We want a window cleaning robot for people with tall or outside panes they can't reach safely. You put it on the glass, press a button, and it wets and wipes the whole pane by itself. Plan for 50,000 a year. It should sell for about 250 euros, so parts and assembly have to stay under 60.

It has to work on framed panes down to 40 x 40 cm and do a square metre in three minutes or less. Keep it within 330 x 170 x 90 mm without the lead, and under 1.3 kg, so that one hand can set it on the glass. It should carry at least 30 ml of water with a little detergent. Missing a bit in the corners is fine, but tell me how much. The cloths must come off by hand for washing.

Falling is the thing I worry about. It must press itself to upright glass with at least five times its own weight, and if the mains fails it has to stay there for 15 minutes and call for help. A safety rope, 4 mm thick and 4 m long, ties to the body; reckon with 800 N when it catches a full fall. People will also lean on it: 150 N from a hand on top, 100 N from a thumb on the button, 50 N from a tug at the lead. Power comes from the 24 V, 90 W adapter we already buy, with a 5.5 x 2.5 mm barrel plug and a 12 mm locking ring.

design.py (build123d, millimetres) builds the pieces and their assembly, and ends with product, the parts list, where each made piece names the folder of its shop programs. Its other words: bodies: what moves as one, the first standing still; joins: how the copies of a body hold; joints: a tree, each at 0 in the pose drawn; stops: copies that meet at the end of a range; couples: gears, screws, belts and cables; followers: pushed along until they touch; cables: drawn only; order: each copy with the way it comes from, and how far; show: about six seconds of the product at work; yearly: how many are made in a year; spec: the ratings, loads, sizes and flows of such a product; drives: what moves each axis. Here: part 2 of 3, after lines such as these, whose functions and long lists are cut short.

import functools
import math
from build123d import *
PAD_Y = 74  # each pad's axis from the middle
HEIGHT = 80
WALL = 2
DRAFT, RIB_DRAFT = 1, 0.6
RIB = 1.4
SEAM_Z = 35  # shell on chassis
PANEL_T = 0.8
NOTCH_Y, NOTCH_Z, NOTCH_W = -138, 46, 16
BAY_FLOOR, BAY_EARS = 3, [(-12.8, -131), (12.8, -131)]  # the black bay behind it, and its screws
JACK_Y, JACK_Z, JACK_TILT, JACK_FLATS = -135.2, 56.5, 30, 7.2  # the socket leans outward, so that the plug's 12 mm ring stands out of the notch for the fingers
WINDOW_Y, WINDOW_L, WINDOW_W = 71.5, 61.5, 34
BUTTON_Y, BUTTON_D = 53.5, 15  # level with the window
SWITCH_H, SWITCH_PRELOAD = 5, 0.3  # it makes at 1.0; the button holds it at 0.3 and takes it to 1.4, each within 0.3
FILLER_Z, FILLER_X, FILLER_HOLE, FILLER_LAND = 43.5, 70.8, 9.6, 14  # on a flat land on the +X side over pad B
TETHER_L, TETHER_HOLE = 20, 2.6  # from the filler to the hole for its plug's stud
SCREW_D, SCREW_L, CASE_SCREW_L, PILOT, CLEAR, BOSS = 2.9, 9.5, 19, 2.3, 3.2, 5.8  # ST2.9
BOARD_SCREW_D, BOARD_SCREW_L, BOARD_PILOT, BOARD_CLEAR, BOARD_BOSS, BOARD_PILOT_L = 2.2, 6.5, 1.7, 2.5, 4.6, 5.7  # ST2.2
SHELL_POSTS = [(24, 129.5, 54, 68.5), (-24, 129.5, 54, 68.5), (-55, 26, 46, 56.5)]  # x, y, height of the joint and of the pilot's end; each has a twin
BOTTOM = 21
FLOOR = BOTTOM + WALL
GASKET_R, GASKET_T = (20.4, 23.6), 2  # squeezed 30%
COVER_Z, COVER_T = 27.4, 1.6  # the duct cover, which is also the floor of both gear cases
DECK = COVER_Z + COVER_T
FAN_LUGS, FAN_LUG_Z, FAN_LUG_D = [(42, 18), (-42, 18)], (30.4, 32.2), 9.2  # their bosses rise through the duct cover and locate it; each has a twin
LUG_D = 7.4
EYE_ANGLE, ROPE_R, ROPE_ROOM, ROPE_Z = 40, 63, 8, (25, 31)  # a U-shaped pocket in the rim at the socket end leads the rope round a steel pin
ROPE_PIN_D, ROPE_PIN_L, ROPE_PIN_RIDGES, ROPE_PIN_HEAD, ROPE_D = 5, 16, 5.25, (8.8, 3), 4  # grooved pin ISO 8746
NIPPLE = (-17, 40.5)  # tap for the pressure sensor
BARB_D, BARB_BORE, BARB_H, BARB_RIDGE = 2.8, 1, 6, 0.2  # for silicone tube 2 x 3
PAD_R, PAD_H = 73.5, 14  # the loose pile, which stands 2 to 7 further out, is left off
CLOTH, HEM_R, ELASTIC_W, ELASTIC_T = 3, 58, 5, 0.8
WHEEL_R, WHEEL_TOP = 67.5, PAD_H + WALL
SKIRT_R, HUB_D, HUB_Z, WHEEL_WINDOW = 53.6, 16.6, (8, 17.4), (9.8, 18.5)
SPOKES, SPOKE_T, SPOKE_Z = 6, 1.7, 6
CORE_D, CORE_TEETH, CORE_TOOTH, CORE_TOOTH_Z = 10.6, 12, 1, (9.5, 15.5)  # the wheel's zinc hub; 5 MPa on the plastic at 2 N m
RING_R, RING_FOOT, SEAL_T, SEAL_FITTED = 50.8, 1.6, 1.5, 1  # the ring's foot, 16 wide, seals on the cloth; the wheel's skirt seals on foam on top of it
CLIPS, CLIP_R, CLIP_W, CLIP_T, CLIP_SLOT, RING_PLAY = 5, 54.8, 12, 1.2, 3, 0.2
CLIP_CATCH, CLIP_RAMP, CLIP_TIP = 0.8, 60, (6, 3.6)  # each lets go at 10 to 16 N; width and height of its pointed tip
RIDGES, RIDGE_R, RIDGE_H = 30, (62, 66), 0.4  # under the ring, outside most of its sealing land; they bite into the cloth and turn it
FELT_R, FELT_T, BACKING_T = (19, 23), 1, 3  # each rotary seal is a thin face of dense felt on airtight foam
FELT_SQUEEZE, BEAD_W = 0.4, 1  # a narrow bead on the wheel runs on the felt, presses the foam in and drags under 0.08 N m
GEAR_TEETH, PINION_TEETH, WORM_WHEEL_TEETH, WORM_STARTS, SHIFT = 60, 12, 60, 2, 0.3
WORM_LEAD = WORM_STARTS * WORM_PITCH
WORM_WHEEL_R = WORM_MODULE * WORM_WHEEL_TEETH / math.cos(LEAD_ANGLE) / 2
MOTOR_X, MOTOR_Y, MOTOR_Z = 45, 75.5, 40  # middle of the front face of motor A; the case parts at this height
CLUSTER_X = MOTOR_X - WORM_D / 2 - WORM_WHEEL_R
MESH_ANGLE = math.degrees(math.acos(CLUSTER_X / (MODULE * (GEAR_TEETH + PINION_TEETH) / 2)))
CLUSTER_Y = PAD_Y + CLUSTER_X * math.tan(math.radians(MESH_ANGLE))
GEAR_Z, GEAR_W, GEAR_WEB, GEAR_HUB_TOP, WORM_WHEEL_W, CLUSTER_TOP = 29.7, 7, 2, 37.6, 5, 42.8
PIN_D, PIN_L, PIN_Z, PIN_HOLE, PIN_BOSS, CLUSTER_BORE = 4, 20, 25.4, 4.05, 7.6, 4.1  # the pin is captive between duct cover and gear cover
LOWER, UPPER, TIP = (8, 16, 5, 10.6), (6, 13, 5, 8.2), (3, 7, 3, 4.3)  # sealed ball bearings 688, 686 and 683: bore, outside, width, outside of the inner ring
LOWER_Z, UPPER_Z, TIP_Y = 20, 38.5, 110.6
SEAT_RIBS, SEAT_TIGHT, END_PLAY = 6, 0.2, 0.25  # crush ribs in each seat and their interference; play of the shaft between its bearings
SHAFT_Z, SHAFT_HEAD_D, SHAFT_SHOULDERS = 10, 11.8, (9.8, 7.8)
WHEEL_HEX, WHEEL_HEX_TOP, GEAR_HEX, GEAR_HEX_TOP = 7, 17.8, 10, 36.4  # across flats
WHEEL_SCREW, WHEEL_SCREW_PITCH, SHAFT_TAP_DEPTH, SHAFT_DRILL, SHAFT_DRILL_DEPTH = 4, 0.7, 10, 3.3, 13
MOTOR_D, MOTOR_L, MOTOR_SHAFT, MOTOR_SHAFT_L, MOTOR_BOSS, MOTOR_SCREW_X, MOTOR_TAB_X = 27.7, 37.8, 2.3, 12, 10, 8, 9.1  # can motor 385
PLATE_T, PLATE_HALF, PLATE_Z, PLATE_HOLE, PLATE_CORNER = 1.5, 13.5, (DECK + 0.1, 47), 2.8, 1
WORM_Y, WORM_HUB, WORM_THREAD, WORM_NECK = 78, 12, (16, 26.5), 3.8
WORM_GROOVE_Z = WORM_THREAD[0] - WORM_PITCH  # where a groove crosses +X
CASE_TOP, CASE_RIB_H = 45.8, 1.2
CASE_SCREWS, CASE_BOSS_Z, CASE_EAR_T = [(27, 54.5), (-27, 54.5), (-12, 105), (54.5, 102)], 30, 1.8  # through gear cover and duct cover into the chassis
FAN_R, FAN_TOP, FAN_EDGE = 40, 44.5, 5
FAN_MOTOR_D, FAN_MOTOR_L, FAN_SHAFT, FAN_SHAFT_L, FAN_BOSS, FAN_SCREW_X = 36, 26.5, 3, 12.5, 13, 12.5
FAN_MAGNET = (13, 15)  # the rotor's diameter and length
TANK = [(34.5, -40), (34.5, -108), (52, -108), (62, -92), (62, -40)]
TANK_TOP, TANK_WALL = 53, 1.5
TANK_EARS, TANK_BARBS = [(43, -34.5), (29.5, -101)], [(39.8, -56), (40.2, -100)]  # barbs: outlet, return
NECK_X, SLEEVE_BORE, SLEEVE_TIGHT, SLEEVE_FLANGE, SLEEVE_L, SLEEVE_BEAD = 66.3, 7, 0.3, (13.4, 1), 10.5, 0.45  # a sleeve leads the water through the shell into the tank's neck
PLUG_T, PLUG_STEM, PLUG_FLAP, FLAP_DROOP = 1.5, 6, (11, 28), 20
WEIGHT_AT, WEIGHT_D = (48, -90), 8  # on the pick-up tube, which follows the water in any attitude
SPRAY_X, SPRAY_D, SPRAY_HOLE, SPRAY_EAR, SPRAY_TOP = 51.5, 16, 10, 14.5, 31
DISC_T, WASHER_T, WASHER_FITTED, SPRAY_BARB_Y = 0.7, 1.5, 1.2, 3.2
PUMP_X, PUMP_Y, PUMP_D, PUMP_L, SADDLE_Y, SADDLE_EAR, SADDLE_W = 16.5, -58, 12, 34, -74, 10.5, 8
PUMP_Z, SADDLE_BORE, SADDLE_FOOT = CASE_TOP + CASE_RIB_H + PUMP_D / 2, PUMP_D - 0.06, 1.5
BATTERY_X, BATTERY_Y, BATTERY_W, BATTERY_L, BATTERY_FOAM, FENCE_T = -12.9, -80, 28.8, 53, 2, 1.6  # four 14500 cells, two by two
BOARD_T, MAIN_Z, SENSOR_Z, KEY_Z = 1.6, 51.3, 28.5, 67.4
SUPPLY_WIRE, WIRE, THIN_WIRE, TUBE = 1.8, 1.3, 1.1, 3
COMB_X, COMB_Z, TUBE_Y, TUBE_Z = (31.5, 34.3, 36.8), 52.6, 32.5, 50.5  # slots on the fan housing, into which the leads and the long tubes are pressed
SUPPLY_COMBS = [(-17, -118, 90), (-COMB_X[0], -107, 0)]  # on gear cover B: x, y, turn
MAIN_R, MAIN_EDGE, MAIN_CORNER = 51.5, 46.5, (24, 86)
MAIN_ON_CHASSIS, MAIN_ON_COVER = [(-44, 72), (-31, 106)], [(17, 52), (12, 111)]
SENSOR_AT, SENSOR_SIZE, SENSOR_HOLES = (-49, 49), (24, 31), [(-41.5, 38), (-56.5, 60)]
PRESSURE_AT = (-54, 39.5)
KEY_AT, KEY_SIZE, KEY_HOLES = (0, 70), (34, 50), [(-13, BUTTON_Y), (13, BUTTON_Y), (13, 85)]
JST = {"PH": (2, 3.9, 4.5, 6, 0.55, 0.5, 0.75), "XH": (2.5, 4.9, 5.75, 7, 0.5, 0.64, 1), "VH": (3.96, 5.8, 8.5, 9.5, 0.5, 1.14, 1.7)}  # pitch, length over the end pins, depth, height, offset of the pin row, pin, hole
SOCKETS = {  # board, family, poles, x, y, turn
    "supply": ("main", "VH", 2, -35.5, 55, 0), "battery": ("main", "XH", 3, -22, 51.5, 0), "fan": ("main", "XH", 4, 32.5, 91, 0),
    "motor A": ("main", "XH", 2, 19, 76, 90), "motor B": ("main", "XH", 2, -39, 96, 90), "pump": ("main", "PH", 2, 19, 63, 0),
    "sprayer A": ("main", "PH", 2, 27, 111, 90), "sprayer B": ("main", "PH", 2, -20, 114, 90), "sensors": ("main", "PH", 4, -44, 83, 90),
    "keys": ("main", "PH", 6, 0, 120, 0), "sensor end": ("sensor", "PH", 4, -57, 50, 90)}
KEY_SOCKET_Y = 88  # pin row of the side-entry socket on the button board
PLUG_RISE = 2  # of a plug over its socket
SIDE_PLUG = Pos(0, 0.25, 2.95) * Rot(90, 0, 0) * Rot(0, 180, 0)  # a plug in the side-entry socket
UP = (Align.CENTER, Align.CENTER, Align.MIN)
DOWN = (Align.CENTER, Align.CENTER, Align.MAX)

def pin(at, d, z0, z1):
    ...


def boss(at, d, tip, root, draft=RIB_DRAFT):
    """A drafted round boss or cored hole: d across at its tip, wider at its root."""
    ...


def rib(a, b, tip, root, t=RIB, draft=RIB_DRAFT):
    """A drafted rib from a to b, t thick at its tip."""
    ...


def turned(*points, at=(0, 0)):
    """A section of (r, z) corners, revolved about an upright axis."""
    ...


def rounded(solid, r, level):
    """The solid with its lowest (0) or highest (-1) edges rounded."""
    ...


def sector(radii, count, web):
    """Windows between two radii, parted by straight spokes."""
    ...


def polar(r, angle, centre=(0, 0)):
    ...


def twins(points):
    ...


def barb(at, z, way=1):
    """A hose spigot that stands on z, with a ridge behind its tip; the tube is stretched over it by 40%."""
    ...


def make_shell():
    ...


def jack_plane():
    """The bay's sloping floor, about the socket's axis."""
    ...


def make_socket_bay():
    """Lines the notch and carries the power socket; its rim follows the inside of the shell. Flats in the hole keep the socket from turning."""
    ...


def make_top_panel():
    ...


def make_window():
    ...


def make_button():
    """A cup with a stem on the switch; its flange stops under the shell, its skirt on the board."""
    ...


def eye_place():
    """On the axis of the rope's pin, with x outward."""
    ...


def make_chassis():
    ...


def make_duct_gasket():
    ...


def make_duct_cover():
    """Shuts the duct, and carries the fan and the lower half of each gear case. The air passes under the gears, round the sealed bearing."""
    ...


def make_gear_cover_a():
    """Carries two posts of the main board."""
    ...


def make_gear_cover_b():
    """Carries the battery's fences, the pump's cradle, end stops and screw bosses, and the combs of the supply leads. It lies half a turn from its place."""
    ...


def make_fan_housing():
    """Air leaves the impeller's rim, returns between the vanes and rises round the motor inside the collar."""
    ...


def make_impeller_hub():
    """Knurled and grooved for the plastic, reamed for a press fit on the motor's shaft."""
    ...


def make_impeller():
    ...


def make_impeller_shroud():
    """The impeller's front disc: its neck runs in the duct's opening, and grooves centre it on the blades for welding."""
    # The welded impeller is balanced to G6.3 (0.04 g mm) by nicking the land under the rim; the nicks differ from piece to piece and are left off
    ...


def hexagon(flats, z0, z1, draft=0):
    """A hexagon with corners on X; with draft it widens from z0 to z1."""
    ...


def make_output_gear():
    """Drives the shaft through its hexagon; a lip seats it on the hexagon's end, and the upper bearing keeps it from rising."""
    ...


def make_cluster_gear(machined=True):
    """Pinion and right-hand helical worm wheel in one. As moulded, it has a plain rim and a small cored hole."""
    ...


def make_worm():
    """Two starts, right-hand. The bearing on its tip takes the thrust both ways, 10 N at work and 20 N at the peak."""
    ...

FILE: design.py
def shaft_profile():
    """(r, z) from the wheel's end up, before the hexagons."""
    lower, upper, head, (under, over) = LOWER[0] / 2, UPPER[0] / 2, SHAFT_HEAD_D / 2, (d / 2 for d in SHAFT_SHOULDERS)
    low, high = LOWER_Z + LOWER[2], UPPER_Z - END_PLAY
    top = high + UPPER[2]
    return [(lower - 0.6, SHAFT_Z), (lower, SHAFT_Z + 0.6), (lower, low), (under, low), (under, GEAR_Z), (head, GEAR_Z),
            (head, GEAR_HEX_TOP - 0.6), (head - 1, GEAR_HEX_TOP), (over, GEAR_HEX_TOP), (over, high), (upper, high), (upper, top - 0.5), (upper - 0.5, top)]


def make_output_shaft():
    profile = shaft_profile()
    with BuildPart() as shaft:
        add(turned((0, SHAFT_Z), *profile, (0, profile[-1][1])))
        for flats, z0, z1 in ((WHEEL_HEX, SHAFT_Z, WHEEL_HEX_TOP), (GEAR_HEX, GEAR_Z, GEAR_HEX_TOP)):
            add(pin((0, 0), SHAFT_HEAD_D + 1, z0, z1) - hexagon(flats, z0, z1), mode=Mode.SUBTRACT)
        add(turned((0, SHAFT_Z), (WHEEL_SCREW / 2 + 0.2, SHAFT_Z), (WHEEL_SCREW / 2, SHAFT_Z + 0.2), (WHEEL_SCREW / 2, SHAFT_Z + SHAFT_TAP_DEPTH), (SHAFT_DRILL / 2, SHAFT_Z + SHAFT_TAP_DEPTH),
                   (SHAFT_DRILL / 2, SHAFT_Z + SHAFT_DRILL_DEPTH), (0, SHAFT_Z + SHAFT_DRILL_DEPTH + 1)), mode=Mode.SUBTRACT)
    return shaft.part


def make_motor_plate():
    """Screwed to the motor's face, it shuts the gear case. In its slot it takes the motor's torque, but lets the motor line up with the worm's bearing."""
    with BuildPart() as plate:
        with BuildSketch():
            with Locations((0, MOTOR_Z - sum(PLATE_Z) / 2)):
                RectangleRounded(2 * PLATE_HALF, PLATE_Z[1] - PLATE_Z[0], PLATE_CORNER)
            Circle(MOTOR_BOSS / 2 + 0.05, mode=Mode.SUBTRACT)
            with Locations((-MOTOR_SCREW_X, 0), (MOTOR_SCREW_X, 0)):
                Circle(PLATE_HOLE / 2, mode=Mode.SUBTRACT)
        extrude(amount=PLATE_T)
    return plate.part


# ---- Wheel, ring, pad

def clip_slots():
    """Slots in the wheel's flange, with flared ends that lead the clips in."""
    with BuildPart(mode=Mode.PRIVATE) as slots:
        with BuildSketch(Plane.YZ):
            half = CLIP_W / 2 + RING_PLAY
            Polygon((-half - 1, PAD_H), (half + 1, PAD_H), (half, PAD_H + 1), (half, WHEEL_TOP), (-half, WHEEL_TOP), (-half, PAD_H + 1), align=None)
        extrude(amount=WHEEL_R)
        add(turned((CLIP_R, PAD_H), (CLIP_R + CLIP_SLOT, PAD_H), (CLIP_R + CLIP_SLOT, WHEEL_TOP), (CLIP_R, WHEEL_TOP)), mode=Mode.INTERSECT)
    return [slots.part.rotate(Axis.Z, a) for a in range(0, 360, 360 // CLIPS)]


def hub_outside():
    """The wheel hub without its hollows: drafted both ways from the middle of its teeth."""
    r, middle = CORE_D / 2, sum(CORE_TOOTH_Z) / 2
    with BuildPart(mode=Mode.PRIVATE) as hub:
        add(turned((0, HUB_Z[0]), (r - 0.1, HUB_Z[0]), (r, middle), (r - 0.1, HUB_Z[1]), (0, HUB_Z[1])))
        add([rib(polar(r - 0.8, a), polar(r + CORE_TOOTH, a), z, middle, 1.2, 1.5) for a in range(0, 360, 360 // CORE_TEETH) for z in CORE_TOOTH_Z])
    return hub.part


def make_wheel_hub():
    """Takes the shaft's hexagon and the screw's clamp, metal on metal; its teeth turn the wheel and hold it both ways."""
    with BuildPart() as hub:
        add(hub_outside())
        add([hexagon(WHEEL_HEX + 0.04, SHAFT_Z, HUB_Z[1], RIB_DRAFT), boss((0, 0), WHEEL_SCREW + 0.3, SHAFT_Z, HUB_Z[0], 3)], mode=Mode.SUBTRACT)
        add(turned((0, HUB_Z[1] - 0.7), (WHEEL_HEX / 2, HUB_Z[1] - 0.7), (WHEEL_HEX / 2 + 0.8, HUB_Z[1]), (0, HUB_Z[1])), mode=Mode.SUBTRACT)
    return hub.part


def make_wheel():
    """An upturned cup, moulded round its hub: with the pad ring, its skirt encloses the vacuum."""
    foot, bead, bead_top = CLOTH + RING_FOOT + SEAL_FITTED, sum(FELT_R) / 2, BOTTOM - BACKING_T - FELT_T + FELT_SQUEEZE
    with BuildPart() as wheel:
        add(turned((0, PAD_H), (WHEEL_R, PAD_H), (WHEEL_R - 0.05, WHEEL_TOP), (0, WHEEL_TOP)))
        fillet(wheel.edges().group_by(Axis.Z)[-1], 1)
        with BuildSketch(Plane.XY.offset(PAD_H)):
            add(sector(WHEEL_WINDOW, SPOKES, 5))
        extrude(amount=WALL, mode=Mode.SUBTRACT)
        add(turned((SKIRT_R - 1.6, PAD_H), (SKIRT_R, PAD_H), (SKIRT_R - 0.15, foot + 1), (SKIRT_R - 0.5, foot), (SKIRT_R - 1.45, foot)))
        add(rounded(turned((bead - BEAD_W / 2 - 0.15, WHEEL_TOP), (bead + BEAD_W / 2 + 0.15, WHEEL_TOP), (bead + BEAD_W / 2, bead_top), (bead - BEAD_W / 2, bead_top)), 0.3, -1))
        add(turned((0, HUB_Z[0]), (CORE_D / 2 - 0.1, HUB_Z[0]), (CORE_D / 2 + 0.3, SPOKE_Z - 0.3), (HUB_D / 2 - 0.1, SPOKE_Z - 0.3), (HUB_D / 2, PAD_H), (HUB_D / 2, HUB_Z[1]), (0, HUB_Z[1])))
        fillet([e for e in wheel.edges().filter_by(GeomType.CIRCLE).filter_by_position(Axis.Z, PAD_H - 0.1, PAD_H + 0.1) if round(e.radius, 1) in (HUB_D / 2, round(SKIRT_R - 1.6, 1))], 0.8)
        add([rib(polar(HUB_D / 2 - 1, a), polar(SKIRT_R - 1.1, a), SPOKE_Z, PAD_H + 0.5, SPOKE_T) for a in range(0, 360, 360 // SPOKES)])
        add([hub_outside(), *clip_slots()], mode=Mode.SUBTRACT)
    return wheel.part


def clip_face():
    """(r, z) of a clip's inner face, from the tip of its barb down. The barb is ramped both ways, so that the ring pulls off for washing."""
    slope = math.tan(math.radians(90 - CLIP_RAMP))
    return [(CLIP_R - CLIP_CATCH, WHEEL_TOP + CLIP_CATCH * slope + 0.05), (CLIP_R + RING_PLAY, WHEEL_TOP - RING_PLAY * slope + 0.05), (CLIP_R + RING_PLAY + 0.15, CLOTH)]


def under_barbs():
    """What lies under each barb, down through a window in the ring's foot."""
    face = clip_face()
    with BuildPart(mode=Mode.PRIVATE) as room:
        add(turned((face[0][0] - 0.25, CLOTH), (face[0][0] - 0.1, face[0][1]), *face))
        add(rib((CLIP_R - 6, 0), (PAD_R, 0), WHEEL_TOP + 1, CLOTH, CLIP_W + 0.2), mode=Mode.INTERSECT)
    return [room.part.rotate(Axis.Z, a) for a in range(0, 360, 360 // CLIPS)]


def make_pad_ring():
    """Stretches the pad and presses it on the pane; five clips rise through the wheel and catch on its top."""
    inner, bead, centre, low = CLIP_R + RING_PLAY, PAD_H / 2 - CLOTH, PAD_R - PAD_H / 2, CLOTH + RING_FOOT
    face, top, half = clip_face(), WHEEL_TOP + CLIP_TIP[1], CLIP_W / 2
    with BuildPart(mode=Mode.PRIVATE) as clip:
        add(turned((inner + CLIP_T + 0.3, low), (inner + CLIP_T, WHEEL_TOP + 1), (inner + CLIP_T - 0.1, top), (inner + 0.1, top), (face[0][0], face[0][1] + 0.4), *face[:2], (inner + 0.12, low)))
        with BuildSketch(Plane.YZ):
            Polygon(*((side * y, z) for side in (1, -1) for y, z in [(half + 0.1, low), (half - 0.05, WHEEL_TOP + 1), (CLIP_TIP[0] / 2, top)][::side]), align=None)
        extrude(amount=PAD_R, mode=Mode.INTERSECT)
    with BuildPart() as ring:
        with BuildSketch(Plane.XZ):
            with BuildLine():
                end = polar(bead, 60, (centre, PAD_H / 2))
                Polyline(end, (end[0] - 0.6, end[1]), (centre + 1, low + 1), (centre, low), (inner + RIB + 0.2, low), (inner + RIB, PAD_H), (inner + 0.3, PAD_H), (inner + 0.15, low),
                         (RING_R, low), (RING_R, CLOTH), (centre, CLOTH))
                ThreePointArc((centre, CLOTH), (centre + bead, PAD_H / 2), end)
            make_face()
        revolve(axis=Axis.Z)
        for a in range(0, 360, 360 // CLIPS):  # the wall that bears on the wheel leaves room for each clip
            add(rib(polar(inner - 3, a), polar(inner + 3, a), low, top, CLIP_W + 2.8), mode=Mode.SUBTRACT)
            add(clip.part.rotate(Axis.Z, a))
        add(under_barbs(), mode=Mode.SUBTRACT)
        add([rib(polar(RIDGE_R[0], a), polar(RIDGE_R[1], a), CLOTH - RIDGE_H, CLOTH, 0.5, 25) for a in range(0, 360, 360 // RIDGES)])
    return ring.part


def make_pad():
    """A disc of microfibre pile; the elastic that is sewn under its hem gathers it behind the ring's rim."""
    # The pleats of the gathered hem are left off
    centre, r = PAD_R - PAD_H / 2, PAD_H / 2
    with BuildPart() as pad:
        with BuildSketch(Plane.XZ):
            with BuildLine():
                Polyline((centre, CLOTH), (0, CLOTH), (0, 0), (centre, 0))
                ThreePointArc((centre, 0), (PAD_R, r), (centre, PAD_H))
                Line((centre, PAD_H), (HEM_R, PAD_H))
                RadiusArc((HEM_R, PAD_H), (HEM_R + CLOTH, PAD_H - CLOTH), -CLOTH)
                Line((HEM_R + CLOTH, PAD_H - CLOTH), (centre, PAD_H - CLOTH))
                ThreePointArc((centre, PAD_H - CLOTH), (PAD_R - CLOTH, r), (centre, CLOTH))
            make_face()
        revolve(axis=Axis.Z)
    return pad.part


def flat_ring(inner, outer, t):
    with BuildPart(mode=Mode.PRIVATE) as ring:
        with BuildSketch():
            Circle(outer)
            Circle(inner, mode=Mode.SUBTRACT)
        extrude(amount=t)
    return ring.part


def make_felt_seal():
    return flat_ring(*FELT_R, FELT_T)


def make_felt_backing():
    """Shuts the gap between chassis and felt, and keeps the felt on the wheel's bead."""
    return flat_ring(*FELT_R, BACKING_T)


def make_ring_seal():
    """Lies on the ring's foot under the wheel's skirt, and covers the windows under the barbs."""
    return flat_ring(RING_R + 0.2, CLIP_R + RING_PLAY + 0.1, SEAL_T)


# ---- Water

def tank_plan(grow=0):
    with BuildSketch(mode=Mode.PRIVATE) as plan:
        Polygon(*TANK, align=None)
        fillet(plan.vertices(), 5)
        if grow:
            offset(amount=grow)
    return plan.sketch


def tank_body(inset=0):
    with BuildPart(mode=Mode.PRIVATE) as body:
        with BuildSketch(Plane.XY.offset(TANK_TOP)):
            add(tank_plan(-inset))
        extrude(amount=FLOOR + inset - TANK_TOP, taper=DRAFT)
        fillet(body.edges().group_by(Axis.Z)[0], 2.5 - inset)
    return body.part


def make_tank():
    """Holds 40 ml."""
    neck = Plane((NECK_X, -PAD_Y, FILLER_Z), z_dir=(-1, 0, 0))
    with BuildPart() as tank:
        add(tank_body())
        add(Solid.make_cone(FILLER_HOLE / 2 + 1.4, FILLER_HOLE / 2 + 1.5, 5.5, neck))
        add([tank_body(TANK_WALL), Solid.make_cone(FILLER_HOLE / 2 + 0.03, FILLER_HOLE / 2 - 0.07, 8, neck)], mode=Mode.SUBTRACT)
    return tank.part


def make_tank_lid():
    with BuildPart() as lid:
        with BuildSketch(Plane.XY.offset(TANK_TOP)):
            add(tank_plan())
            for at, turn in zip(TANK_EARS, (270, 0)):
                with Locations(polar(4, turn, at)):
                    SlotCenterToCenter(8, LUG_D, rotation=turn)
        extrude(amount=TANK_WALL)
        with BuildSketch(Plane.XY.offset(TANK_TOP)):  # the tongue that is welded into the tank
            add(tank_plan(-TANK_WALL))
            add(tank_plan(-TANK_WALL - 1.2), mode=Mode.SUBTRACT)
        extrude(amount=-2, taper=DRAFT)
        add([barb(p, TANK_TOP + TANK_WALL) for p in TANK_BARBS] + [barb(TANK_BARBS[0], TANK_TOP, -1)])
        add([pin(p, BARB_BORE, FLOOR, HEIGHT) for p in TANK_BARBS] + [pin(p, CLEAR, TANK_TOP, HEIGHT) for p in TANK_EARS], mode=Mode.SUBTRACT)
    return lid.part


def make_filler_sleeve():
    """Seals in the shell's hole and in the tank's neck, so that what is spilt or runs over stays outside. Its bead catches inside the tank."""
    r, bore, flange, t = (FILLER_HOLE + SLEEVE_TIGHT) / 2, SLEEVE_BORE / 2, SLEEVE_FLANGE[0] / 2, SLEEVE_FLANGE[1]
    return turned((bore + 0.5, t), (flange, t), (flange, 0), (r, 0), (r, -SLEEVE_L), (r + SLEEVE_BEAD, -SLEEVE_L - 0.2), (r - 0.5, -SLEEVE_L - 1.9), (bore, -SLEEVE_L - 1.9), (bore, t - 0.5))


def make_filler_plug():
    """A hollow bung on a strap: the free end stands 6 off the round shell for finger and thumb, and a stud ties the other to it."""
    # A slit in its roof, cut after moulding, lets air into the tank and no water out; it is left off
    r, stud = (SLEEVE_BORE + SLEEVE_TIGHT) / 2, TETHER_HOLE / 2 - 0.1
    skin, inside = -3.1, -6  # the shell's faces at the stud
    with BuildPart() as plug:
        with BuildSketch():
            Circle(SLEEVE_FLANGE[0] / 2)
            with Locations(polar(PLUG_FLAP[1] / 2, FLAP_DROOP - 90)):
                SlotOverall(PLUG_FLAP[1], PLUG_FLAP[0], rotation=FLAP_DROOP - 90)
            with Locations((0, TETHER_L / 2)):
                SlotCenterToCenter(TETHER_L, 5, rotation=90)
        extrude(amount=PLUG_T)
        add(turned((r - 1.7, 0), (r, 0), (r, 1.2 - PLUG_STEM), (r - 0.6, -PLUG_STEM), (r - 1.6, -PLUG_STEM)))
        add(turned((0, 0), (2.2, 0), (2.1, skin), (stud, skin), (stud, inside), (stud + 0.6, inside - 0.1), (0.8, inside - 2), (0, inside - 2), at=(0, TETHER_L)))
    return plug.part


def make_sprayer_washer():
    return flat_ring(SPRAY_HOLE / 2, SPRAY_D / 2, WASHER_T)


def make_sprayer_cap():
    """Clamps the disc between two washers; water flows through it over the mesh."""
    foot = FLOOR + 2 * WASHER_FITTED + DISC_T
    with BuildPart() as cap:
        with BuildSketch(Plane.XY.offset(SPRAY_TOP)):
            Circle(SPRAY_D / 2 + 1.5)
            SlotCenterToCenter(2 * SPRAY_EAR, LUG_D, rotation=90)
        extrude(amount=WALL)
        add(turned((SPRAY_HOLE / 2 + 0.4, foot), (SPRAY_D / 2 - 0.3, foot), (SPRAY_D / 2, foot + 0.3), (SPRAY_D / 2 + 0.05, SPRAY_TOP), (SPRAY_HOLE / 2 + 0.35, SPRAY_TOP)))
        for side in (-1, 1):
            add(barb((0, side * SPRAY_BARB_Y), SPRAY_TOP + WALL))
            add([pin((0, side * SPRAY_BARB_Y), BARB_BORE, SPRAY_TOP, HEIGHT), pin((0, side * SPRAY_EAR), CLEAR, SPRAY_TOP, HEIGHT)], mode=Mode.SUBTRACT)
    return cap.part


def make_pump_saddle():
    """Its origin is the pump's axis. With the cradle and the end stops it shuts the pump in."""
    with BuildPart() as saddle:
        with BuildSketch(Plane.XZ):
            Circle(SADDLE_BORE / 2 + 1.8)
            with Locations((0, SADDLE_FOOT + WALL / 2)):
                Rectangle(2 * SADDLE_EAR + SADDLE_W + 2, WALL)
            Circle(SADDLE_BORE / 2, mode=Mode.SUBTRACT)
        extrude(amount=SADDLE_W, both=True)
        with BuildSketch(Plane.XY.offset(SADDLE_FOOT)):
            SlotCenterToCenter(2 * SADDLE_EAR, SADDLE_W)
        extrude(amount=PUMP_D, taper=DRAFT, mode=Mode.INTERSECT)
        add([pin((x, 0), CLEAR, SADDLE_FOOT, PUMP_D) for x in (-SADDLE_EAR, SADDLE_EAR)], mode=Mode.SUBTRACT)
    return saddle.part


def make_battery_foam():
    with BuildPart() as foam:
        with BuildSketch():
            RectangleRounded(BATTERY_W / 2, BATTERY_L - 12, 2)
        extrude(amount=BATTERY_FOAM)
    return foam.part


# ---- Boards, bare; they keep the body's x and y

def socket_pins(family, poles, x, y, turn):
    pitch = JST[family][0]
    return [polar((k - (poles - 1) / 2) * pitch, turn, (x, y)) for k in range(poles)]


def board(plan, holes, sockets):
    with BuildPart(mode=Mode.PRIVATE) as bare:
        with BuildSketch():
            add(plan)
            with Locations(*holes):
                Circle(BOARD_CLEAR / 2, mode=Mode.SUBTRACT)
            for family, *place in sockets:
                with Locations(*socket_pins(family, *place)):
                    Circle(JST[family][-1] / 2, mode=Mode.SUBTRACT)
        extrude(amount=BOARD_T)
    return bare.part


def make_main_board():
    with BuildSketch() as plan:
        with Locations((0, PAD_Y)):
            Circle(MAIN_R)
        split(bisect_by=Plane((0, MAIN_EDGE, 0), z_dir=(0, 1, 0)))
        with Locations(MAIN_CORNER):  # clears drive motor A
            Rectangle(MAIN_R, MAIN_R, align=(Align.MIN, Align.MAX), mode=Mode.SUBTRACT)
        fillet(plan.vertices(), 2)
    return board(plan.sketch, MAIN_ON_CHASSIS + MAIN_ON_COVER, [s[1:] for s in SOCKETS.values() if s[0] == "main"])


def make_sensor_board():
    with BuildSketch() as plan:
        with Locations(SENSOR_AT):
            RectangleRounded(*SENSOR_SIZE, 2)
    return board(plan.sketch, SENSOR_HOLES, [SOCKETS["sensor end"][1:]])


def make_button_board():
    with BuildSketch() as plan:
        with Locations(KEY_AT):
            RectangleRounded(*KEY_SIZE, 2)
    return board(plan.sketch, KEY_HOLES, [("PH", 6, 0, KEY_SOCKET_Y, 180)])


# ---- Bought parts

def pan_screw(d, length, head, high, point):
    with BuildPart(mode=Mode.PRIVATE) as screw:
        add(turned((0, -length), (point[0] / 2, -length), (d / 2, point[1] - length), (d / 2, 0), (head / 2, 0), (head / 2, high / 2), (head / 3, high), (0, high)))
        with Locations((0, 0, high)):
            for turn in (0, 90):
                Box(0.5 * head, 0.12 * head, 0.55 * high, rotation=(0, 0, turn), align=DOWN, mode=Mode.SUBTRACT)
    return screw.part


def make_tapping_screw():
    return pan_screw(SCREW_D, SCREW_L, 5.5, 2.4, (0.6, 2.3))


def make_case_screw():
    return pan_screw(SCREW_D, CASE_SCREW_L, 5.5, 2.4, (0.6, 2.3))


def make_board_screw():
    return pan_screw(BOARD_SCREW_D, BOARD_SCREW_L, 4.2, 1.8, (0.4, 1.8))


def make_motor_screw():
    return pan_screw(2.5, 4, 5, 2.1, (1.9, 0.3))


def make_fan_screw():
    return pan_screw(3, 5, 5.6, 2.4, (2.3, 0.35))


def make_wheel_screw():
    return pan_screw(WHEEL_SCREW, 10, 8, 3.1, (3.1, 0.5))


def make_wave_washer():
    return flat_ring(2.15, 4.5, 0.5)


def make_gear_pin():
    with BuildPart() as dowel:
        Cylinder(PIN_D / 2, PIN_L, align=UP)
        chamfer(dowel.edges().filter_by(GeomType.CIRCLE), 0.4)
    return dowel.part


def make_rope_pin():
    """The head's underside lies on z = 0. Ridges beside its three grooves bite into the hole."""
    r, ridge, taper = ROPE_PIN_D / 2, 0.35, 1.5
    with BuildPart() as grooved:
        with BuildSketch():
            Circle(r)
            for side in (-17, 17):
                with PolarLocations(ROPE_PIN_RIDGES / 2 - ridge, 3, start_angle=side):
                    Circle(ridge)
            with PolarLocations(r, 3):
                Rectangle(1, 1, rotation=45, mode=Mode.SUBTRACT)
        extrude(amount=taper - ROPE_PIN_L)
        with Locations((0, 0, -ROPE_PIN_L)):
            Cone(r - 0.6, r - 0.05, taper, align=UP)
        with BuildSketch(Plane.XZ):
            with BuildLine():
                TangentArc((0, ROPE_PIN_HEAD[1]), (ROPE_PIN_HEAD[0] / 2, 0), tangent=(1, 0))
                Polyline((ROPE_PIN_HEAD[0] / 2, 0), (0, 0), (0, ROPE_PIN_HEAD[1]))
            make_face()
        revolve(axis=Axis.Z)
    return grooved.part


def inner_ring(bore, outside, width, land):
    return flat_ring(bore / 2, land / 2, width)


def outer_ring(bore, outside, width, land):
    with BuildPart(mode=Mode.PRIVATE) as ring:
        add(flat_ring(land / 2 + 0.2, outside / 2, width))
        chamfer(ring.edges().filter_by(GeomType.CIRCLE).group_by(SortBy.RADIUS)[-1], 0.3)
    return ring.part


def make_lower_inner_ring():
    return inner_ring(*LOWER)


def make_lower_outer_ring():
    return outer_ring(*LOWER)


def make_upper_inner_ring():
    return inner_ring(*UPPER)


def make_upper_outer_ring():
    return outer_ring(*UPPER)


def make_tip_inner_ring():
    return inner_ring(*TIP)


def make_tip_outer_ring():
    return outer_ring(*TIP)


def make_pad_elastic():
    return flat_ring(HEM_R + CLOTH, HEM_R + CLOTH + ELASTIC_W, ELASTIC_T)


def make_drive_motor():
    with BuildPart() as motor:
        Cylinder(MOTOR_D / 2, MOTOR_L - 5.5, align=DOWN)
        fillet(motor.edges().group_by(Axis.Z)[-1], 0.9)
        with Locations((0, 0, -1)):
            Cylinder(MOTOR_D / 2 - 0.5, MOTOR_L - 1, align=DOWN)  # end cap
            Cylinder(MOTOR_BOSS / 2, MOTOR_L + 1.5, align=DOWN)  # rear bearing
        Cylinder(MOTOR_BOSS / 2, 2, align=UP)
        Cylinder(MOTOR_SHAFT / 2 + 0.02, 6, mode=Mode.SUBTRACT)
        with Locations((-MOTOR_TAB_X, 0, -MOTOR_L), (MOTOR_TAB_X, 0, -MOTOR_L)):
            Box(0.4, 2.8, 5, align=DOWN)  # terminals
        with Locations((-MOTOR_SCREW_X, 0), (MOTOR_SCREW_X, 0)):
            Cylinder(1.25, 3.4, align=DOWN, mode=Mode.SUBTRACT)
    return motor.part


def make_drive_motor_shaft():
    return turned((0, -2.9), (MOTOR_SHAFT / 2, -2.9), (MOTOR_SHAFT / 2, MOTOR_SHAFT_L - 0.2), (MOTOR_SHAFT / 2 - 0.2, MOTOR_SHAFT_L), (0, MOTOR_SHAFT_L))


def make_fan_motor():
    """Stands on its front face, with the shaft down."""
    with BuildPart() as motor:
        Cylinder(FAN_MOTOR_D / 2, FAN_MOTOR_L, align=UP)
        fillet(motor.edges().filter_by(GeomType.CIRCLE), 1)
        Cylinder(FAN_BOSS / 2, 2, align=DOWN)
        Cylinder(FAN_BOSS / 2, FAN_MOTOR_L + 1.2, align=UP)
        with BuildSketch(Plane.XY.offset(FAN_MOTOR_L)):  # cooling slots
            add(sector((9, 12), 4, 4))
        extrude(amount=-3, mode=Mode.SUBTRACT)
        add([pin((0, 0), FAN_SHAFT + 0.04, -2, FAN_MOTOR_L + 2), pin((0, 0), FAN_MAGNET[0] + 0.6, 5, FAN_MAGNET[1] + 6),
             *(pin((0, y), 3, 0, 4.5) for y in (-FAN_SCREW_X, FAN_SCREW_X))], mode=Mode.SUBTRACT)
    return motor.part


def make_fan_motor_shaft():
    r, magnet, top = FAN_SHAFT / 2, FAN_MAGNET[0] / 2, FAN_MOTOR_L + 1.2
    return turned((0, -FAN_SHAFT_L), (r - 0.3, -FAN_SHAFT_L), (r, 0.3 - FAN_SHAFT_L), (r, 5.5), (magnet, 5.5), (magnet, 5.5 + FAN_MAGNET[1]), (r, 5.5 + FAN_MAGNET[1]), (r, top), (0, top))


def make_sprayer_disc():
    """A piezo ring on a perforated steel foil."""
    return turned((0, DISC_T - 0.2), (4, DISC_T - 0.2), (4, 0), (SPRAY_D / 2, 0), (SPRAY_D / 2, DISC_T), (0, DISC_T))


def make_pump():
    """Along +Z from its terminals to its two spouts."""
    with BuildPart() as pump:
        Cylinder(PUMP_D / 2, PUMP_L, align=UP)
        chamfer(pump.edges().group_by(Axis.Z)[0], 0.4)
        with BuildSketch(Plane.XY.offset(PUMP_L)):  # pump head
            RectangleRounded(PUMP_D, PUMP_D, 1)
        extrude(amount=-10)
        add([barb((x, 0), PUMP_L) for x in (-3, 3)])
        add([pin((x, 0), BARB_BORE, PUMP_L, PUMP_L + BARB_H) for x in (-3, 3)], mode=Mode.SUBTRACT)
        with Locations((-3, 0), (3, 0)):
            Box(0.3, 1.5, 2, align=DOWN)
    return pump.part


def make_pickup_weight():
    """Its spigot stands on z = 0."""
    with BuildPart() as weight:
        Cylinder(WEIGHT_D / 2, WEIGHT_D, align=DOWN)
        chamfer(weight.edges().filter_by(GeomType.CIRCLE), 1)
        add(barb((0, 0), 0))
        add(pin((0, 0), BARB_BORE, -WEIGHT_D, BARB_H), mode=Mode.SUBTRACT)
    return weight.part


def make_battery():
    with BuildPart() as pack:
        with BuildSketch(Plane.XZ):
            RectangleRounded(BATTERY_W, BATTERY_W, 7)
        extrude(amount=BATTERY_L / 2, both=True)
        fillet(pack.edges().filter_by(Axis.Y, reverse=True), 1.5)
    return pack.part

def make_power_socket():
    """5.5 x 2.5 barrel socket; the plug's ring screws on to its collar. The flange lies on z = 0."""
    with BuildPart() as jack:
        add(turned((0, -11), (3.3, -11), (3.3, -7), (4, -7), (4, 0), (5, 0), (5, 1.5), (4, 1.5), (4, 5.5), (2.85, 5.5), (2.85, -4), (1.25, -4), (1.25, 4), (0, 4.5)))
        with GridLocations(JACK_FLATS + 2, 0, 2, 1):
            Box(2, 8, 7, align=DOWN, mode=Mode.SUBTRACT)
        with Locations((-2.2, 0, -11), (2.2, 0, -11)):
            Box(0.4, 2.4, 4, align=DOWN)
    return jack.part


def make_socket_nut():
    with BuildPart() as nut:
        add(hexagon(10, 0, 2))
        Cylinder(4, 2, align=UP, mode=Mode.SUBTRACT)
    return nut.part


def make_tact_switch():
    with BuildPart() as body:
        Box(6.1, 6, 3.4, align=UP)
        with Locations((0, 0, 1)):
            Cylinder(1.85, 3, align=UP, mode=Mode.SUBTRACT)
        with GridLocations(7, 4, 2, 2):
            Box(1.4, 0.7, 0.3, align=UP)
    return body.part


def make_tact_switch_plunger():
    return pin((0, 0), 3.5, 2.4, SWITCH_H - SWITCH_PRELOAD)


def make_pressure_sensor():
    with BuildPart() as sensor:
        Box(7, 7, 3.5, align=UP)
        add(barb((0, 0), 3.5))
        add(pin((0, 0), BARB_BORE, 3.5, 3.5 + BARB_H), mode=Mode.SUBTRACT)
        with GridLocations(8.4, 2.54, 2, 3):
            Box(1.6, 0.5, 0.3, align=UP)
    return sensor.part


def plug_body(family, poles, rise, tight=0):
    """What fills a socket: the housing, and the rib that keys it."""
    pitch, ends, depth, high, back = JST[family][:5]
    with BuildPart(mode=Mode.PRIVATE) as plug:
        with Locations((0, -back, 1.5)):
            Box((poles - 1) * pitch + ends - 1.4 + tight, depth - 1.4 + tight, high - 1.5 + rise, align=UP)
        with Locations((0, depth / 2 - back - 0.7, 2.5)):
            Box(pitch, 1.4, high - 2.5 + rise, align=UP)
    return plug.part


def jst_socket(family, poles):
    pitch, ends, depth, high, back, wire = JST[family][:6]
    with BuildPart(mode=Mode.PRIVATE) as socket:
        with Locations((0, -back)):
            Box((poles - 1) * pitch + ends, depth, high, align=UP)
        add(plug_body(family, poles, 0), mode=Mode.SUBTRACT)
        add([pin(p, wire, -BOARD_T - 1.2, 1) for p in socket_pins(family, poles, 0, 0, 0)])
    return socket.part


def jst_plug(family, poles):
    return plug_body(family, poles, PLUG_RISE, 0.04)


def make_side_socket():
    """JST PH, six poles, with its mouth toward +Y."""
    with BuildPart() as socket:
        with Locations((0, 2.45)):
            Box(13.9, 7.6, 4.8, align=UP)
        add(plug_body("PH", 6, 0).moved(SIDE_PLUG), mode=Mode.SUBTRACT)
        add([pin(p, JST["PH"][5], -BOARD_T - 1.2, 0.5) for p in socket_pins("PH", 6, 0, 0, 0)])
    return socket.part


# ---- Leads and tubes

def cable(d, finish, stops):
    return {"d": d, "finish": finish, "through": [["body", [round(v, 2) for v in at], [round(v, 3) for v in way.normalized()]] for at, way in stops]}


def lead(d, finish, corners):
    """A cable along straight runs, bent at each corner to 3.6 diameters."""
    corners = [Vector(c) for c in corners]
    ways = [(b - a).normalized() for a, b in zip(corners, corners[1:])]
    stops = [(corners[0], ways[0])]
    for corner, before, after in zip(corners[1:], ways, ways[1:]):
        reach = 3.6 * d * math.tan(math.radians(before.get_angle(after)) / 2)
        stops += [(corner - before * reach, before), (corner + after * reach, after)]
    stops.append((corners[-1], ways[-1]))
    return cable(d, finish, stops)


def plug_top(name):
    on, family = SOCKETS[name][:2]
    return {"main": MAIN_Z, "sensor": SENSOR_Z}[on] + BOARD_T + JST[family][3] + PLUG_RISE


def into(name, over, pole=None):
    """The last two corners of a lead: over its plug at that height, and down into it."""
    family, poles, x, y, turn = SOCKETS[name][1:]
    at = Vector(x, y) if pole is None else Vector(socket_pins(family, poles, x, y, turn)[pole])
    at += Vector(polar(JST[family][4], turn - 90))
    return [(at.X, at.Y, over), (at.X, at.Y, plug_top(name))]


def rope():
    """The robot's end of the 4 m safety rope: a loop round the pin and the knot that shuts it."""
    # The rest of the rope and its snap hook are not drawn
    r, z = (ROPE_PIN_D + ROPE_D) / 2 + 0.3, sum(ROPE_Z) / 2
    place = lambda x, y: Vector((eye_place() * Pos(x, y, z)).position)
    loop = [(place(*at), place(*way) - place(0, 0)) for at, way in (
        ((14, ROPE_D / 2), (-1, 0)), ((0, r), (-1, 0)), ((-r, 0), (0, -1)), ((0, -r), (1, 0)), ((14, -ROPE_D / 2), (1, 0)))]
    knot = [(place(x, 0), place(1, 0) - place(0, 0)) for x in (11, 18)]
    return [cable(ROPE_D, "white fabric", loop), cable(2.5 * ROPE_D, "white fabric", knot)]


def harness():
    red, black, white, tube = "red plastic", "black plastic", "white plastic", "clear"
    tab_y, tab_z, cap_top, lid_top = MOTOR_Y - MOTOR_L - 2.5, MOTOR_Z + 1.4, SPRAY_TOP + WALL + BARB_H, TANK_TOP + TANK_WALL + BARB_H
    spout_y, disc_z, weight_z = PUMP_Y + BARB_H, FLOOR + WASHER_FITTED + DISC_T / 2, FLOOR + TANK_WALL + WEIGHT_D / 2
    leads = []
    for k, colour in enumerate((red, black)):
        s, tab_x = 2 * k - 1, MOTOR_X + (2 * k - 1) * MOTOR_TAB_X
        slot = lambda x, d: [(x, y, COMB_Z + (k + 0.5) * d) for y in (-8, 8)]  # through a comb on the fan housing
        end = into("motor A", 67.5, k)
        leads.append(lead(WIRE, colour, [(tab_x, tab_y, tab_z), (tab_x, tab_y, 56), (36 + s, 44, 64), (33 + s, end[0][1], 67.5), *end]))
        end, run = into("motor B", 67.5 + 0.7 * s, k), slot(-COMB_X[1], WIRE)
        leads.append(lead(WIRE, colour, [(-tab_x, -tab_y, tab_z), (-tab_x, -tab_y, run[0][2]), (run[0][0], -22, run[0][2]), *run,
                                         (-44.5, 44, 64.5 + 0.7 * s), (-37, 70, end[0][2]), (-31, end[0][1] - 7, end[0][2]), *end]))
        end, run = into("supply", 73, k), slot(-COMB_X[0], SUPPLY_WIRE)
        start, z, (first, second) = [jack_plane().from_local_coords((2.2 * s, u, -13)) for u in (1.2, 9)], run[0][2], SUPPLY_COMBS
        leads.append(lead(SUPPLY_WIRE, colour, [*start, (-9, first[1], z), (second[0], first[1], z), *run, (-31.5, 28, 71 + s), (end[0][0], 44, 73), *end]))
        start = [(*polar(r, 45, (SPRAY_X - 0.4 * s, 0.4 * s)), disc_z) for r in (SPRAY_D / 2, 12.4)]
        end, run = into("sprayer A", 65.5, k), slot(COMB_X[1] - 0.4, THIN_WIRE)
        leads.append(lead(THIN_WIRE, colour, [*start, (*start[1][:2], 44 + 0.7 * s), (54, -14, 46 + 0.7 * s), (run[0][0] + 5, -14, run[0][2] + 3), *run,
                                              (30 + 0.7 * s, 30, 60), (38 + 0.7 * s, 84, 62), (38 + 0.7 * s, end[0][1], 65.5), *end]))
        end, start, run = into("sprayer B", 65.5, k), [(-x - 0.8 * s, 0.8 * s - y, z) for x, y, z in start], slot(-COMB_X[2], THIN_WIRE)
        leads.append(lead(THIN_WIRE, colour, [*start, (*start[1][:2], 44 + 0.7 * s), (-56, -16, run[0][2]), (run[0][0], -16, run[0][2]), run[1],
                                              (-48.5 - 0.7 * s, 44, 58.5), (-48.5 - 0.7 * s, 100, 58.5), (-32, end[0][1], 65.5), *end]))
        end, rear, run = into("pump", 66, k), PUMP_Y - PUMP_L - 2, slot(COMB_X[0] - 0.2, WIRE)
        leads.append(lead(WIRE, colour, [(PUMP_X + 3 * s, rear, PUMP_Z), (PUMP_X + 3 * s, rear - 6, PUMP_Z), (10 + 0.7 * s, rear - 6, 64), (10 + 0.7 * s, -48, 64), (run[0][0] - 1 + 0.7 * s, -20, 60), *run,
                                         (24 + 0.7 * s, 26, 62), (end[0][0], 50, 66), *end]))
    for k, colour in enumerate((red, white, black)):
        x, end = 1.6 * (k - 1), into("battery", 68, k)
        leads.append(lead(1.4, colour, [(x - 17, BATTERY_Y + BATTERY_L / 2, 68), (x - 17, -40, 68), (x - 24, -15, 68), (x - 24, 20, 68), *end]))
    for k in range(4):
        leads.append(lead(WIRE, white, [(*polar(r, 62 - 4.5 * k), 68) for r in (FAN_MOTOR_D / 2, 24)] + [(22 + 1.5 * k, 45, 70.5), *into("fan", 70.5, k)]))
        start, end = into("sensor end", 48 - 1.2 * k, k)[::-1], into("sensors", 65.5, k)
        (x, _, z), y = start[1], end[0][1]
        leads.append(lead(0.9, white, [*start, (x, y, z), (x, y, 55), (-48.5, y, end[0][2]), *end]))
    for k in range(6):
        # wire for wire; a service loop of 100, clear of the posts, lets it be plugged in with the shell held above the chassis
        end, mouth = into("keys", 74 - 1.1 * k, k), KEY_Z + BOARD_T + 2.4
        x, y, z = end[0]
        leads.append(lead(0.9, white, [(x, KEY_SOCKET_Y + 8.25, mouth), (x, 98, mouth), (x, 105, z), (-16, 105, z), (-16, 112, z), (16, 112, z), (16, y, z), *end]))
    return leads + [
        # Silicone tubes: pick-up in the tank, tank to both sprayers in turn, on to the pump and back to the tank; duct to pressure sensor.
        # The pump draws, in short runs between sprays, so the meshes are never under pressure and don't drip.
        # Each is pushed 5 on to its spigots, but is drawn from tip to tip
        lead(TUBE, tube, [(*TANK_BARBS[0], TANK_TOP - BARB_H), (*TANK_BARBS[0], 31), (WEIGHT_AT[0], WEIGHT_AT[1] + 14, weight_z), (WEIGHT_AT[0], WEIGHT_AT[1] + BARB_H, weight_z)]),
        lead(TUBE, tube, [(*TANK_BARBS[0], lid_top), (*TANK_BARBS[0], 72.5), (36, -38, 72.5), (SPRAY_X, -SPRAY_BARB_Y, 48), (SPRAY_X, -SPRAY_BARB_Y, cap_top)]),
        lead(TUBE, tube, [(SPRAY_X, SPRAY_BARB_Y, cap_top), (SPRAY_X, SPRAY_BARB_Y, TUBE_Z), (17, TUBE_Y, TUBE_Z), (-17, TUBE_Y, TUBE_Z), (-SPRAY_X, SPRAY_BARB_Y, TUBE_Z), (-SPRAY_X, SPRAY_BARB_Y, cap_top)]),
        lead(TUBE, tube, [(-SPRAY_X, -SPRAY_BARB_Y, cap_top), (-SPRAY_X, -SPRAY_BARB_Y, TUBE_Z), (-17, -TUBE_Y, TUBE_Z), (PUMP_X - 3, -TUBE_Y, TUBE_Z), (PUMP_X - 3, -47, PUMP_Z), (PUMP_X - 3, spout_y, PUMP_Z)]),
        lead(TUBE, tube, [(PUMP_X + 3, spout_y, PUMP_Z), (PUMP_X + 3, -38, PUMP_Z), (26, -38, 74.5), (*TANK_BARBS[1], 73), (*TANK_BARBS[1], lid_top)]),
        lead(TUBE, tube, [(*NIPPLE, DECK + BARB_H), (*NIPPLE, TUBE_Z), (*PRESSURE_AT, TUBE_Z), (*PRESSURE_AT, SENSOR_Z + BOARD_T + 3.5 + BARB_H)]),
        *rope()]


def worm_turn():
    """The turn of the worm that brings its groove round the nearest tooth of the wheel."""
    step = 360 / WORM_WHEEL_TEETH
    tooth = (MESH_ANGLE + 180 + step / 2) % step - step / 2
    return 180 - 360 * (CLUSTER_Y - WORM_Y + WORM_WHEEL_R * math.radians(tooth) - WORM_GROOVE_Z) / WORM_LEAD


def sockets_of(family, poles):
    return [Location((x, y, {"main": MAIN_Z, "sensor": SENSOR_Z}[on] + BOARD_T), turn) for on, *kind, x, y, turn in SOCKETS.values() if kind == [family, poles]]


if __name__ == "__main__":
    sides = [Rot(0, 0, 0), Rot(0, 0, 180)]  # drive A, drive B
    pads = [side * Pos(0, PAD_Y, 0) * Rot(0, 0, MESH_ANGLE + 180 / GEAR_TEETH) for side in sides]
    motors = [side * Pos(MOTOR_X, MOTOR_Y, MOTOR_Z) * Rot(-90, 0, 0) for side in sides]
    sprayers = [side * Pos(SPRAY_X, 0, 0) for side in sides]
    over = Rot(180, 0, 0)
    screw, case_screw, board_screw = make_tapping_screw(), make_case_screw(), make_board_screw()
    motor_screw, fan_screw, wheel_screw, wave_washer = make_motor_screw(), make_fan_screw(), make_wheel_screw(), make_wave_washer()
    shaft, gear, cluster, dowel = make_output_shaft(), make_output_gear(), make_cluster_gear(), make_gear_pin()
    motor, motor_shaft, plate, worm = make_drive_motor(), make_drive_motor_shaft(), make_motor_plate(), make_worm()
    backing, felt = make_felt_backing(), make_felt_seal()
    hub, wheel, ring, seal, pad, elastic = make_wheel_hub(), make_wheel(), make_pad_ring(), make_ring_seal(), make_pad(), make_pad_elastic()
    washer, disc, cap = make_sprayer_washer(), make_sprayer_disc(), make_sprayer_cap()
    switch_at, side_socket_at = Pos(0, BUTTON_Y, KEY_Z + BOARD_T), Pos(0, KEY_SOCKET_Y, KEY_Z + BOARD_T)
    assembly = Compound(children=[
        make_chassis(),  # Chassis-1
        make_shell(),  # Shell-1
        Pos(0, 0, HEIGHT - PANEL_T) * make_top_panel(),  # Top panel-1
        Pos(0, WINDOW_Y, HEIGHT - PANEL_T) * make_window(),  # Window-1
        Pos(0, BUTTON_Y, 0) * make_button(),  # Button-1
        Pos(0, 0, COVER_Z - GASKET_T) * make_duct_gasket(),  # Duct gasket-1
        make_duct_cover(),  # Duct cover-1
        make_gear_cover_a(),  # Gear cover A-1
        sides[1] * make_gear_cover_b(),  # Gear cover B-1
        eye_place() * Pos(0, 0, SEAM_Z) * make_rope_pin(),  # Rope pin-1
        *[at * Pos(0, 0, LOWER_Z) * make_lower_inner_ring() for at in pads],  # Lower inner ring
        *[at * Pos(0, 0, LOWER_Z) * make_lower_outer_ring() for at in pads],  # Lower outer ring
        *[at * Pos(0, 0, UPPER_Z) * make_upper_inner_ring() for at in pads],  # Upper inner ring
        *[at * Pos(0, 0, UPPER_Z) * make_upper_outer_ring() for at in pads],  # Upper outer ring
        *[at * shaft for at in pads],  # Output shaft
        *[at * gear for at in pads],  # Output gear
        *[side * Pos(CLUSTER_X, CLUSTER_Y, PIN_Z) * dowel for side in sides],  # Gear pin
        *[side * Pos(CLUSTER_X, CLUSTER_Y, 0) * Rot(0, 0, MESH_ANGLE + 180) * cluster for side in sides],  # Cluster gear
        *[at * motor for at in motors],  # Drive motor
        *[at * motor_shaft for at in motors],  # Drive motor shaft
        *[at * plate for at in motors],  # Motor plate
        *[at * Pos(x, 0, PLATE_T) * motor_screw for at in motors for x in (-MOTOR_SCREW_X, MOTOR_SCREW_X)],  # Motor screw
        *[at * Pos(0, 0, WORM_Y - MOTOR_Y) * Rot(0, 0, worm_turn()) * worm for at in motors],  # Worm
        *[at * Pos(0, 0, TIP_Y - MOTOR_Y) * make_tip_inner_ring() for at in motors],  # Tip inner ring
        *[at * Pos(0, 0, TIP_Y - MOTOR_Y) * make_tip_outer_ring() for at in motors],  # Tip outer ring
        *[side * Pos(0, PAD_Y, BOTTOM - BACKING_T) * backing for side in sides],  # Felt backing
        *[side * Pos(0, PAD_Y, BOTTOM - BACKING_T - FELT_T) * felt for side in sides],  # Felt seal
        *[at * hub for at in pads],  # Wheel hub
        *[at * wheel for at in pads],  # Wheel
        *[at * Pos(0, 0, HUB_Z[0] - 0.5) * wave_washer for at in pads],  # Wave washer
        *[at * Pos(0, 0, HUB_Z[0] - 0.5) * over * wheel_screw for at in pads],  # Wheel screw
        *[at * ring for at in pads],  # Pad ring
        *[at * Pos(0, 0, CLOTH + RING_FOOT) * seal for at in pads],  # Ring seal
        *[at * pad for at in pads],  # Pad
        *[at * Pos(0, 0, PAD_H - CLOTH - ELASTIC_T) * elastic for at in pads],  # Pad elastic
        make_fan_housing(),  # Fan housing-1
        Pos(0, 0, FAN_TOP) * make_fan_motor(),  # Fan motor-1
        Pos(0, 0, FAN_TOP) * make_fan_motor_shaft(),  # Fan motor shaft-1
        *[Pos(0, y, FAN_TOP - WALL) * over * fan_screw for y in (-FAN_SCREW_X, FAN_SCREW_X)],  # Fan screw
        make_impeller_hub(),  # Impeller hub-1
        make_impeller(),  # Impeller-1
        make_impeller_shroud(),  # Impeller shroud-1
        make_tank(),  # Tank-1
        make_tank_lid(),  # Tank lid-1
        Pos(*WEIGHT_AT, FLOOR + TANK_WALL + WEIGHT_D / 2) * Rot(-90, 0, 0) * make_pickup_weight(),  # Pickup weight-1
        Pos(FILLER_X, -PAD_Y, FILLER_Z) * Rot(0, 90, 0) * make_filler_sleeve(),  # Filler sleeve-1
        Pos(FILLER_X + SLEEVE_FLANGE[1], -PAD_Y, FILLER_Z) * Rot(0, 90, 0) * make_filler_plug(),  # Filler plug-1
        Pos(PUMP_X, PUMP_Y - PUMP_L, PUMP_Z) * Rot(-90, 0, 0) * make_pump(),  # Pump-1
        Pos(PUMP_X, SADDLE_Y, PUMP_Z) * make_pump_saddle(),  # Pump saddle-1
        *[at * Pos(0, 0, z) * washer for at in sprayers for z in (FLOOR + WASHER_FITTED - WASHER_T, FLOOR + WASHER_FITTED + DISC_T)],  # Sprayer washer
        *[at * Pos(0, 0, FLOOR + WASHER_FITTED) * disc for at in sprayers],  # Sprayer disc
        *[at * cap for at in sprayers],  # Sprayer cap
        Pos(BATTERY_X, BATTERY_Y, CASE_TOP + CASE_RIB_H + BATTERY_W / 2) * make_battery(),  # Battery-1
        Pos(BATTERY_X, BATTERY_Y, CASE_TOP + CASE_RIB_H + BATTERY_W) * make_battery_foam(),  # Battery foam-1
        make_socket_bay(),  # Socket bay-1
        jack_plane().location * make_power_socket(),  # Power socket-1
        jack_plane().location * Pos(0, 0, -BAY_FLOOR - 2) * make_socket_nut(),  # Socket nut-1
        Pos(0, 0, MAIN_Z) * make_main_board(),  # Main board-1
        Pos(0, 0, SENSOR_Z) * make_sensor_board(),  # Sensor board-1
        Pos(0, 0, KEY_Z) * make_button_board(),  # Button board-1
        Pos(*PRESSURE_AT, SENSOR_Z + BOARD_T) * make_pressure_sensor(),  # Pressure sensor-1
        switch_at * make_tact_switch(),  # Tact switch-1
        switch_at * make_tact_switch_plunger(),  # Tact switch plunger-1
        *[at * jst_socket("VH", 2) for at in sockets_of("VH", 2)],  # Supply socket
        *[at * jst_plug("VH", 2) for at in sockets_of("VH", 2)],  # Supply plug
        *[at * jst_socket("XH", 3) for at in sockets_of("XH", 3)],  # Battery socket
        *[at * jst_plug("XH", 3) for at in sockets_of("XH", 3)],  # Battery plug
        *[at * jst_socket("XH", 4) for at in sockets_of("XH", 4)],  # Fan socket
        *[at * jst_plug("XH", 4) for at in sockets_of("XH", 4)],  # Fan plug
        *[at * jst_socket("XH", 2) for at in sockets_of("XH", 2)],  # Motor socket
        *[at * jst_plug("XH", 2) for at in sockets_of("XH", 2)],  # Motor plug
        *[at * jst_socket("PH", 2) for at in sockets_of("PH", 2)],  # Spray socket
        *[at * jst_plug("PH", 2) for at in sockets_of("PH", 2)],  # Spray plug
        *[at * jst_socket("PH", 4) for at in sockets_of("PH", 4)],  # Sensor socket
        *[at * jst_plug("PH", 4) for at in sockets_of("PH", 4)],  # Sensor plug
        *[at * jst_socket("PH", 6) for at in sockets_of("PH", 6)],  # Key socket
        side_socket_at * make_side_socket(),  # Side socket-1
        *[at * jst_plug("PH", 6) for at in (*sockets_of("PH", 6), side_socket_at * SIDE_PLUG)],  # Key plug
        *[Pos(*p, MOTOR_Z + CASE_EAR_T) * case_screw for p in twins(CASE_SCREWS)],  # Case screw
        *[Pos(*p, FAN_LUG_Z[1]) * screw for p in twins(FAN_LUGS)],  # Screw
        *[Pos(*p, TANK_TOP + TANK_WALL) * screw for p in TANK_EARS],  # Screw
        *[Pos(x, y, z - WALL) * over * screw for x, y, z, _ in twins(SHELL_POSTS)],  # Screw
        *[at * Pos(0, y, SPRAY_TOP + WALL) * screw for at in sprayers for y in (-SPRAY_EAR, SPRAY_EAR)],  # Screw
        *[Pos(PUMP_X + x, SADDLE_Y, PUMP_Z + SADDLE_FOOT + WALL) * screw for x in (-SADDLE_EAR, SADDLE_EAR)],  # Screw
        *[Pos(*p, NOTCH_Z) * screw for p in BAY_EARS],  # Screw
        *[Pos(*p, SENSOR_Z + BOARD_T) * board_screw for p in SENSOR_HOLES],  # Board screw
        *[Pos(*p, MAIN_Z + BOARD_T) * board_screw for p in MAIN_ON_CHASSIS + MAIN_ON_COVER],  # Board screw
        *[Pos(*p, KEY_Z) * over * board_screw for p in KEY_HOLES],  # Board screw
    ])


def copies(name, first, last=None):
    return [f"{name}-{k}" for k in range(first, (last or first) + 1)]


def put(names, way=(0, 0, 1), travel=45):
    return {"put": [names] if isinstance(names, str) else names, "from": list(way), "travel": travel}


def members(steps):
    """All copies that the steps put in."""
    return [copy for step in steps for copy in (members(step["steps"]) if "steps" in step else step["put"]) if not copy.startswith("@")]


def made(name, material, finish, **more):
    return {name: {"folder": name.lower().replace(" ", "_"), "material": material, "finish": finish, **more}}


def tapped(d, pitch, mouths, way):
    return [{"male": False, "d": d, "pitch": pitch, "from": [*m, 0], "to": [*m, way]} for m in mouths]


BELOW = (0, 0, -1)
DRIVES = [("A", 1, 1), ("B", 2, -1)]  # name, number of its copies, sign of its x and y
CONNECTORS = [("Supply", "VH", 2, 1), ("Battery", "XH", 3, 1), ("Fan", "XH", 4, 1), ("Motor", "XH", 2, 2), ("Spray", "PH", 2, 3), ("Sensor", "PH", 4, 2), ("Key", "PH", 6, 1)]
MATED = [(f"{name} socket-{k}", f"{name} plug-{k}") for name, _, _, count in CONNECTORS for k in range(1, count + 1)]
ON_MAIN = [socket for socket, _ in MATED if socket != "Sensor socket-2"]
DRIVE_MOTOR = "small brushed DC motor 385, 24 V, 11000 rpm, 15 mN m at 8700 rpm, 70 mN m at stall"
FAN_MOTOR = "brushless fan motor 36 mm, 2300 rpm/V, with built-in speed-holding driver, 11 to 26 V, 2.7 A at most; at 24 V 65 W, 25000 rpm, 20 mN m"
TACT_SWITCH = "long-travel tactile switch EVQP0, 6 x 6.1 x 5, rubber dome, makes at 1 mm, 3.5 N"
JACK_AXIS = [round(v, 3) for v in jack_plane().z_dir]


def bearing(name, k):
    return [f"{name} outer ring-{k}", f"{name} inner ring-{k}"]


ORDER = [
    {"put": ["Chassis-1"]},
    put("Rope pin-1"),
    {"group": "duct", "steps": [{"put": ["Duct cover-1"]}, put("Duct gasket-1", BELOW), *[step for _, k, _ in DRIVES for step in (put(bearing("Lower", k)), put(f"Gear pin-{k}"))]]},
    put("@duct"),
    *[step for d, k, s in DRIVES for step in (
        {"group": f"output {d}", "steps": [{"put": [f"Output shaft-{k}"]}, put(f"Output gear-{k}")]},
        put(f"@output {d}", travel=55),
        {"group": f"motor {d}", "steps": [{"put": [f"Drive motor-{k}", f"Drive motor shaft-{k}"]}, put(f"Motor plate-{k}", (0, s, 0)), put(copies("Motor screw", 2 * k - 1, 2 * k), (0, s, 0)),
                                          put(f"Worm-{k}", (0, s, 0)), put(bearing("Tip", k), (0, s, 0)), put(f"Cluster gear-{k}", (-s, 0, 0))]},
        put(f"@motor {d}"),  # worm and wheel go down in mesh; both meshes and the pin then get 2 g of PTFE grease for plastic gears
        {"group": f"cover {d}", "steps": [{"put": [f"Gear cover {d}-1"]}, put(bearing("Upper", k), BELOW)]},
        put(f"@cover {d}"))],
    put(copies("Case screw", 1, 8)),
    {"group": "impeller", "steps": [{"put": ["Impeller hub-1"]}, put("Impeller-1"), put("Impeller shroud-1", BELOW)]},
    {"group": "fan unit", "steps": [{"put": ["Fan housing-1"]}, put(["Fan motor-1", "Fan motor shaft-1"]), put(copies("Fan screw", 1, 2), BELOW), put("@impeller", BELOW)]},
    put("@fan unit"),
    put(copies("Screw", 1, 4)),
    put(["Sprayer washer-1", "Sprayer washer-3"], travel=60),
    put(copies("Sprayer disc", 1, 2), travel=60),
    put(["Sprayer washer-2", "Sprayer washer-4"], travel=60),
    put(copies("Sprayer cap", 1, 2), travel=60),
    put(copies("Screw", 13, 16), travel=60),
    {"group": "tank", "steps": [{"put": ["Tank-1"]}, put("Pickup weight-1"), put("Tank lid-1")]},  # the weight hangs on the lid by its tube and goes in with it
    put("@tank", travel=60),
    put(copies("Screw", 5, 6)),
    put("Pump-1"),
    put("Pump saddle-1"),
    put(copies("Screw", 17, 18)),
    {"group": "sensors", "steps": [{"put": ["Sensor board-1"]}, put(["Sensor socket-2", "Pressure sensor-1"])]},
    put("@sensors", travel=60),
    put(copies("Board screw", 1, 2), travel=60),
    {"group": "controller", "steps": [{"put": ["Main board-1"]}, put(ON_MAIN)]},
    put("@controller"),
    put(copies("Board screw", 3, 6)),
    {"group": "inlet", "steps": [{"put": ["Socket bay-1"]}, put("Power socket-1", JACK_AXIS), put("Socket nut-1", [-v for v in JACK_AXIS])]},
    put("@inlet"),
    put(copies("Screw", 19, 20)),
    put("Battery-1"),
    put("Battery foam-1"),
